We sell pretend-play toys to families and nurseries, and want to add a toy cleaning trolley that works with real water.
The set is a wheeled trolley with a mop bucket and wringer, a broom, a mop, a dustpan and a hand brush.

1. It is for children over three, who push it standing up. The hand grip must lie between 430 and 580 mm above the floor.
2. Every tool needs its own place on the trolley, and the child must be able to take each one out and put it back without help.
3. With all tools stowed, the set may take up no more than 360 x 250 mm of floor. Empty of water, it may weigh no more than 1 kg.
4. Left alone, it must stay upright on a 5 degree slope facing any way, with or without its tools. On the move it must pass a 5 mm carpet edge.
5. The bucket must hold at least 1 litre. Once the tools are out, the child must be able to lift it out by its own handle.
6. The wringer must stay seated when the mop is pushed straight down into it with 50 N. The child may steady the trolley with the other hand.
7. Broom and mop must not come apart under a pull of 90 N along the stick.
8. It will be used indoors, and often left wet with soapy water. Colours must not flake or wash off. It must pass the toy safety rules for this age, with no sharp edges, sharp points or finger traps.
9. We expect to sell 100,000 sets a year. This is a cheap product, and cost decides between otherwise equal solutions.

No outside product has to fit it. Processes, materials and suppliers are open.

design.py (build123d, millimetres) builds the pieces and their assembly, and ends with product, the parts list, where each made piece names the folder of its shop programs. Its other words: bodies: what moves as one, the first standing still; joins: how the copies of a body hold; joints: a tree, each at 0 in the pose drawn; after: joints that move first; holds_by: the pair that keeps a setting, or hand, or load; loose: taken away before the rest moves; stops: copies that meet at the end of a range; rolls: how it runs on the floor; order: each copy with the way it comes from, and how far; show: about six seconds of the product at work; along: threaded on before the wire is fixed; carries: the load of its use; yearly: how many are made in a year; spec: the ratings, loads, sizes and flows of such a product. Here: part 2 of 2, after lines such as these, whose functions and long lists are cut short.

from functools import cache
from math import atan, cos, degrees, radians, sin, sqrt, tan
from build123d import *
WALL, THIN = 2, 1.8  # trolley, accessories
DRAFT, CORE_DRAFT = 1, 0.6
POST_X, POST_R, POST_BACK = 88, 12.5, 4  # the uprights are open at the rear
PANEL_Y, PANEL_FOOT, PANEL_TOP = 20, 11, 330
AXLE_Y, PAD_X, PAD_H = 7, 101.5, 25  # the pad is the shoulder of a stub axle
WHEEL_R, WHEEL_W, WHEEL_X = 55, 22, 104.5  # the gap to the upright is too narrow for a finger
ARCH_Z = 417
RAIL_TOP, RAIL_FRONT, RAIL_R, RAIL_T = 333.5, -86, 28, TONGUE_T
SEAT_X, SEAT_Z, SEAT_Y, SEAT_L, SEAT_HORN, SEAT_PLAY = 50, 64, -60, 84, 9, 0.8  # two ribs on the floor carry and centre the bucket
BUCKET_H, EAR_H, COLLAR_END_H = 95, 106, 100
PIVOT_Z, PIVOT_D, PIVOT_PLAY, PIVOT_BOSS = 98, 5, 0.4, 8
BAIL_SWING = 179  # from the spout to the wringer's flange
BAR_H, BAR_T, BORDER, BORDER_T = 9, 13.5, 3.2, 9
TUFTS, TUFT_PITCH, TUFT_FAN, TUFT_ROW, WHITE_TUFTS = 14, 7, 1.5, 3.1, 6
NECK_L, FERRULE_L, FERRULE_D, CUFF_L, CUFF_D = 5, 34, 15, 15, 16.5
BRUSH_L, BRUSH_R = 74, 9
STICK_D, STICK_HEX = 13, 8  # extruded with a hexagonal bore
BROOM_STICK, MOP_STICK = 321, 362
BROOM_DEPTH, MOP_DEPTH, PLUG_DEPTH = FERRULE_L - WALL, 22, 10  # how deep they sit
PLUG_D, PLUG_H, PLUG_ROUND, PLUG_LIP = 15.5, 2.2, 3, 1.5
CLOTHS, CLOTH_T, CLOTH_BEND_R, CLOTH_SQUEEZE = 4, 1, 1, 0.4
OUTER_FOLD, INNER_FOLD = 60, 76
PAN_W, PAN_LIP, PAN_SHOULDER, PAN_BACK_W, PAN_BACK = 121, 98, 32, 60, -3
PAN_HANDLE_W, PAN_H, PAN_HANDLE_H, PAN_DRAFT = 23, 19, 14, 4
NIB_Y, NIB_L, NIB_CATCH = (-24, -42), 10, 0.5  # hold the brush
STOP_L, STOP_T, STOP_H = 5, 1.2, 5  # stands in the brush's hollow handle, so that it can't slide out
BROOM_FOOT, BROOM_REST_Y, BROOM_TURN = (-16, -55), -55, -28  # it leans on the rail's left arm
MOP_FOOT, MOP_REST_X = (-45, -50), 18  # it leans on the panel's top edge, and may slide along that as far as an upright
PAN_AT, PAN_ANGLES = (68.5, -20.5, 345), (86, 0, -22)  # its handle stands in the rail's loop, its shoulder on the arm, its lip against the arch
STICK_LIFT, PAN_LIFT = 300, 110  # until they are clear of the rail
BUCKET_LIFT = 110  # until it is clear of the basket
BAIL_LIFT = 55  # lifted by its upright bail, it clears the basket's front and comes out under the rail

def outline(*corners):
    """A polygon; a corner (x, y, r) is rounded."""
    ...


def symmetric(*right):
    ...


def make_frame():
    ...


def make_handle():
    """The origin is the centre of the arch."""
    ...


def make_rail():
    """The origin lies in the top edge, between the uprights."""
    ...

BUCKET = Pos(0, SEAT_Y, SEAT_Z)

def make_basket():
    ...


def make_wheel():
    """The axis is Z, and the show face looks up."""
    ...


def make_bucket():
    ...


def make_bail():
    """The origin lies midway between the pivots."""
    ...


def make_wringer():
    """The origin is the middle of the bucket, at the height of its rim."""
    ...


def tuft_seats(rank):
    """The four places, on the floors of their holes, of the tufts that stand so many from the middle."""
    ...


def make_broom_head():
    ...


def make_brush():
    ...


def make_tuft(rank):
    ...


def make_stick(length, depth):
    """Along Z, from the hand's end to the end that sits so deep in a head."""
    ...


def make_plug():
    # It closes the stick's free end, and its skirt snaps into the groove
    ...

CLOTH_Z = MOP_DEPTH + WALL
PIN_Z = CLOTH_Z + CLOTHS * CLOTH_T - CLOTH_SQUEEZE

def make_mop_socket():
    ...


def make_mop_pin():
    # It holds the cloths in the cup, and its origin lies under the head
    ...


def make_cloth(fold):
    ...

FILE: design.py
def pan_profile():
    """All that lies above the dustpan's top edge."""
    far = 2 * PAN_LIP
    side = outline((-far, PAN_HANDLE_H), (-30, PAN_HANDLE_H, 30), (-5, PAN_H, 30), (PAN_SHOULDER, PAN_H, 60), (PAN_LIP - 9, 13, 8),
                   (PAN_LIP - 3, THIN + 0.4), (PAN_LIP, 0.9), (far, 0.9), (far, far), (-far, far))
    with BuildPart() as above:
        extrude(Plane.YZ * side, far, both=True)
    return above.part

@cache
def tray(inset):
    """The dustpan's body, filled, and running on past the lip and the top edge."""
    x, end = PAN_HANDLE_W / 2, -BRUSH_L - THIN - 0.3
    with BuildPart() as body:
        with BuildSketch(Plane.XY.offset(inset)):
            add(symmetric((x, end, x - 0.5), (x, PAN_BACK, 7), (PAN_BACK_W / 2, PAN_BACK, 8), (PAN_W / 2, PAN_SHOULDER, 10), (PAN_W / 2, PAN_LIP + 20, 5)))
            offset(amount=-inset)
        extrude(amount=PAN_H + 2)
        draft(body.faces().filter_by(lambda f: abs(f.normal_at().Z) < 0.5), Plane.XY.offset(inset), -PAN_DRAFT)
        fillet(body.edges().group_by(Axis.Z)[0], 2.5 - inset)
    return body.part


NIB_X = BRUSH_R - NIB_CATCH
NIB_Z = THIN + BAR_T / 2 + sqrt(BRUSH_R**2 - NIB_X**2) + 0.02


def nib_windows():
    # Openings in the floor for the steel that forms the nibs
    with BuildPart() as windows:
        with BuildSketch(Plane.XY.offset(NIB_Z)), Locations([(s * (NIB_X + 0.55), y) for s in (1, -1) for y in NIB_Y]):
            Rectangle(1.5, NIB_L + 0.4)
        extrude(amount=-NIB_Z - 1, taper=-CORE_DRAFT)
    return windows.part


def make_dustpan():
    """It lies on XY, with the lip toward +y."""
    wall = PAN_HANDLE_W / 2 - THIN
    with BuildPart() as pan:
        add(tray(0))
        add(tray(THIN), mode=Mode.SUBTRACT)
        add(pan_profile(), mode=Mode.SUBTRACT)
        split(bisect_by=Plane.XZ.offset(-PAN_LIP))
        for s in (1, -1):
            nib = outline((s * NIB_X, NIB_Z), (s * NIB_X, NIB_Z + 0.3), (s * wall, PAN_HANDLE_H), (s * (wall + 1.5), PAN_HANDLE_H),
                          (s * (wall + 0.2), THIN - 0.5), (s * (wall - 0.5), THIN - 0.5), (s * (wall - 0.5), NIB_Z))
            for y in NIB_Y:
                extrude(Plane.XZ.offset(-y) * nib, NIB_L / 2, both=True)
        add(nib_windows(), mode=Mode.SUBTRACT)
        with BuildSketch(Plane.XY.offset(THIN)), Locations((0, THIN + 0.3 - BRUSH_L)):
            Rectangle(STOP_T, STOP_L, align=(Align.CENTER, Align.MIN))
        extrude(amount=STOP_H, taper=DRAFT)
    return pan.part


def leaning(foot, rest, turn):
    """A stick from its foot through the point where it rests, turned about itself."""
    way = (Vector(rest) - Vector(foot)).normalized()
    return Plane(foot, x_dir=Vector(0, 1, 0).cross(way), z_dir=way).location * Rot(0, 0, turn)


STAND_Z = SEAT_Z + THIN + PLUG_H + 1.6
BROOM = leaning((*BROOM_FOOT, STAND_Z), (-POST_X + RAIL_T / 2 + STICK_D / 2 + 0.1, BROOM_REST_Y, RAIL_TOP), BROOM_TURN)
MOP = leaning((*MOP_FOOT, STAND_Z), (MOP_REST_X, PANEL_Y - STICK_D / 2 - 0.1, PANEL_TOP), 0)
PAN = Location(PAN_AT, PAN_ANGLES)
BROOM_HEAD = BROOM * Pos(0, 0, BROOM_STICK - BROOM_DEPTH + FERRULE_L + NECK_L) * Rot(90, 0, 0)
MOP_HEAD = MOP * Pos(0, 0, MOP_STICK - MOP_DEPTH)
BRUSH = PAN * Pos(0, 0, THIN + BAR_T / 2)

if __name__ == "__main__":
    def tufts(rank):
        tuft = make_tuft(rank)
        return [head * seat * tuft for head in (BROOM_HEAD, BRUSH) for seat in tuft_seats(rank)]

    wheel, plug, outer, inner = make_wheel(), make_plug(), make_cloth(OUTER_FOLD), make_cloth(INNER_FOLD)
    layers = [MOP_HEAD * Location((0, 0, CLOTH_Z + k * CLOTH_T), (0, 0, 90 * k)) for k in range(CLOTHS)]
    assembly = Compound(children=[
        Location() * make_frame(),  # Frame-1
        Location((0, 0, ARCH_Z)) * make_handle(),  # Handle-1
        Location((0, 0, RAIL_TOP)) * make_rail(),  # Rail-1
        Location() * make_basket(),  # Basket-1
        Location((-WHEEL_X, AXLE_Y, WHEEL_R), (0, -90, 0)) * wheel,  # Wheel-1
        Location((WHEEL_X, AXLE_Y, WHEEL_R), (0, 90, 0)) * wheel,  # Wheel-2
        BUCKET * make_bucket(),  # Bucket-1
        BUCKET * Pos(0, 0, PIVOT_Z) * make_bail(),  # Bail-1
        BUCKET * Pos(0, 0, BUCKET_H) * make_wringer(),  # Wringer-1
        BROOM * make_stick(BROOM_STICK, BROOM_DEPTH),  # Broom stick-1
        BROOM_HEAD * make_broom_head(),  # Broom head-1
        MOP * make_stick(MOP_STICK, MOP_DEPTH),  # Mop stick-1
        MOP_HEAD * make_mop_socket(),  # Mop socket-1
        *[layer * outer for layer in layers[:2]],  # Outer cloth
        *[layer * inner for layer in layers[2:]],  # Inner cloth
        MOP_HEAD * Pos(0, 0, PIN_Z) * Rot(180, 0, 0) * make_mop_pin(),  # Mop pin-1
        *[stick * plug for stick in (BROOM, MOP)],  # Plug
        PAN * make_dustpan(),  # Dustpan-1
        BRUSH * make_brush(),  # Brush-1
        *tufts(0),  # White tuft A
        *tufts(1),  # White tuft B
        *tufts(2),  # White tuft C
        *tufts(3),  # Red tuft D
        *tufts(4),  # Red tuft E
        *tufts(5),  # Red tuft F
        *tufts(6),  # Red tuft G
    ])

RED, GREEN, ORANGE, WINE = "#d2040f plastic", "#7cc416 plastic", "#d6280c plastic", "#8e0a16 plastic"
FINISHES = {"Frame": RED, "Handle": RED, "Rail": GREEN, "Basket": RED, "Wheel": "white plastic", "Bucket": GREEN, "Bail": "#9a9ca0 plastic", "Wringer": ORANGE,
            "Broom head": "#c8cacc plastic", "Mop socket": "#77787a plastic", "Mop pin": "#77787a plastic", "Plug": WINE,
            "Dustpan": ORANGE, "Brush": "#5e605e plastic"}
TUFT_COLOURS = {f"{colour} tuft {letter}": colour for letter, colour in zip("ABCDEFG", ["White"] * (WHITE_TUFTS // 2) + ["Red"] * TUFTS)}
BROOM_TUFTS, BRUSH_TUFTS = ([f"{name}-{first + k}" for name in TUFT_COLOURS for k in range(4)] for first in (1, 5))
MOP_CLOTHS = ["Outer cloth-1", "Outer cloth-2", "Inner cloth-1", "Inner cloth-2"]


def way(place, *direction):
    return list((place * Pos(direction)).position - place.position)


UP_BROOM, UP_MOP, UP_PAN = way(BROOM, 0, 0, 1), way(MOP, 0, 0, 1), way(Rot(90, 0, PAN_ANGLES[2]), 0, 1, 0)
OUT_BROOM, OUT_MOP = way(BROOM, 0.01, 0, 1), way(MOP, 0, -0.01, 1)  # a little off the rail and the panel, so that the plugs pass
product = {
    "name": "Toy cleaning trolley",
    "yearly": 100000,
    "pieces": {
        **{name: {"folder": name.lower().replace(" ", "_"), "material": "PP", "finish": finish} for name, finish in FINISHES.items()},
        **{f"{tool} stick": {"folder": f"{tool.lower()}_stick", "material": "PVC", "finish": WINE} for tool in ("Broom", "Mop")},
        **{f"{layer} cloth": {"folder": f"{layer.lower()}_cloth", "material": "fabric", "finish": "#b4aed6 fabric"} for layer in ("Outer", "Inner")},
        **{name: {"bought": f"{colour.lower()} PP brush filament 0.25, cut bundle with wire anchor", "material": "PP", "grams": 0.5,
                  "finish": {"Red": "#d0142c plastic", "White": "#e4e2d8 plastic"}[colour]} for name, colour in TUFT_COLOURS.items()}},
    "bodies": {
        "trolley": ["Frame-1", "Handle-1", "Rail-1", "Basket-1"],
        "bucket": ["Bucket-1", "Wringer-1"],
        "left wheel": ["Wheel-1"],
        "right wheel": ["Wheel-2"],
        "bail": ["Bail-1"],
        "broom": ["Broom stick-1", "Broom head-1", "Plug-1", *BROOM_TUFTS],
        "mop": ["Mop stick-1", "Mop socket-1", *MOP_CLOTHS, "Mop pin-1", "Plug-2"],
        "dustpan": ["Dustpan-1", "Brush-1", *BRUSH_TUFTS]},
    "joins": [
        *[[piece, "Frame-1", "snap"] for piece in ("Handle-1", "Rail-1", "Basket-1", "Wheel-1", "Wheel-2")], ["Bail-1", "Bucket-1", "snap"],
        ["Wringer-1", "Bucket-1", "snap"], ["Brush-1", "Dustpan-1", "snap"], ["Mop pin-1", "Mop socket-1", "snap"],
        ["Broom stick-1", "Broom head-1", "snap"], ["Plug-1", "Broom stick-1", "snap"],
        ["Mop stick-1", "Mop socket-1", "snap"], ["Plug-2", "Mop stick-1", "snap"],
        # A tuft is stapled: its wire anchor is driven into the wall of its hole
        *[[tuft, "Broom head-1", "press"] for tuft in BROOM_TUFTS], *[[tuft, "Brush-1", "press"] for tuft in BRUSH_TUFTS]],
    "joints": [
        *[{"name": f"{side} wheel", "type": "hinge", "on": "trolley", "moves": f"{side} wheel", "at": [s * WHEEL_X, AXLE_Y, WHEEL_R], "axis": [1, 0, 0]}
          for side, s in (("left", -1), ("right", 1))],
        {"name": "broom", "type": "slide", "on": "trolley", "moves": "broom", "at": list(BROOM.position), "axis": OUT_BROOM, "range": [0, STICK_LIFT], "loose": True},
        {"name": "mop", "type": "slide", "on": "trolley", "moves": "mop", "at": list(MOP.position), "axis": OUT_MOP, "range": [0, STICK_LIFT], "loose": True},
        {"name": "dustpan", "type": "slide", "on": "trolley", "moves": "dustpan", "at": list(PAN.position), "axis": UP_PAN, "range": [0, PAN_LIFT], "loose": True},
        # The lifted bucket then comes out forward, under the rail
        {"name": "bucket", "type": "slide", "on": "trolley", "moves": "bucket", "at": list(BUCKET.position), "axis": [0, 0, 1], "range": [0, BUCKET_LIFT], "loose": True,
         "after": {"broom": STICK_LIFT, "mop": STICK_LIFT, "dustpan": PAN_LIFT}},
        {"name": "bail", "type": "hinge", "on": "bucket", "moves": "bail", "at": list((BUCKET * Pos(0, 0, PIVOT_Z)).position), "axis": [0, 1, 0],
         "range": [0, BAIL_SWING], "holds_by": "hand", "after": {"bucket": 0}}],
    "stops": [{"joint": "bail", "at": 0, "between": ["Bail-1", "Bucket-1"]}, {"joint": "bail", "at": BAIL_SWING, "between": ["Bail-1", "Wringer-1"]}],
    "rolls": {"along": [0, -1, 0], "wheels": [["left wheel", "Wheel-1"], ["right wheel", "Wheel-2"]]},
    "order": [
        {"put": ["Frame-1"]},
        {"put": ["Basket-1"], "from": [0, -1, 0], "travel": 50},
        {"put": ["Wheel-1"], "from": [-1, 0, 0], "travel": 40},
        {"put": ["Wheel-2"], "from": [1, 0, 0], "travel": 40},
        {"put": ["Rail-1"], "from": [0, -1, 0], "travel": 30},
        {"put": ["Handle-1"], "from": [0, 0, 1], "travel": 50},
        {"group": "bucket", "steps": [
            {"put": ["Bucket-1"]},
            {"put": ["Wringer-1"], "from": [0, 0, 1], "travel": 60},
            # The bail is spread, and each pivot is pressed through its ear from outside
            {"put": ["Bail-1"], "from": [0, 0, 1], "travel": 30}]},
        {"put": ["@bucket"], "path": [[0, 0, BUCKET_LIFT], [0, -180, 0]]},
        {"group": "mop", "steps": [
            {"put": ["Mop socket-1"]},
            *[{"put": [piece], "from": UP_MOP, "travel": 90} for piece in (*MOP_CLOTHS, "Mop pin-1")],
            *[{"put": [piece], "from": way(MOP, 0, 0, -1), "travel": 30} for piece in ("Mop stick-1", "Plug-2")]]},
        {"put": ["@mop"], "from": OUT_MOP, "travel": 520},
        {"group": "broom", "steps": [
            {"put": ["Broom head-1"]},
            *[{"put": [tuft], "from": UP_BROOM, "travel": 70} for tuft in reversed(BROOM_TUFTS)],
            *[{"put": [piece], "from": way(BROOM, 0, 0, -1), "travel": 30} for piece in ("Broom stick-1", "Plug-1")]]},
        {"put": ["@broom"], "from": OUT_BROOM, "travel": 400},
        {"group": "dustpan", "steps": [
            {"put": ["Brush-1"]},
            *[{"put": [tuft], "from": way(BRUSH, 0, 1, 0), "travel": 70} for tuft in reversed(BRUSH_TUFTS)],
            {"put": ["Dustpan-1"], "from": way(PAN, 0, 0, -1), "travel": 30}]},
        {"put": ["@dustpan"], "from": UP_PAN, "travel": 260}],
    "show": [
        {"move": {"roll": 250}, "seconds": 1.6},
        {"move": {"dustpan": PAN_LIFT}, "seconds": 0.8}, {"move": {"broom": STICK_LIFT, "mop": STICK_LIFT}, "seconds": 1.2},
        {"move": {"bail": 90}, "seconds": 1}, {"move": {"bucket": BAIL_LIFT}, "seconds": 1.2}],
    "carries": [{"on": ["Basket-1"], "newtons": 65}],  # the full bucket, and the push on the wringer
    "spec": {"size": [None, None, 520], "loads": [{"on": "Wringer-1", "newtons": 50, "way": [0, 0, -1]}]},
}
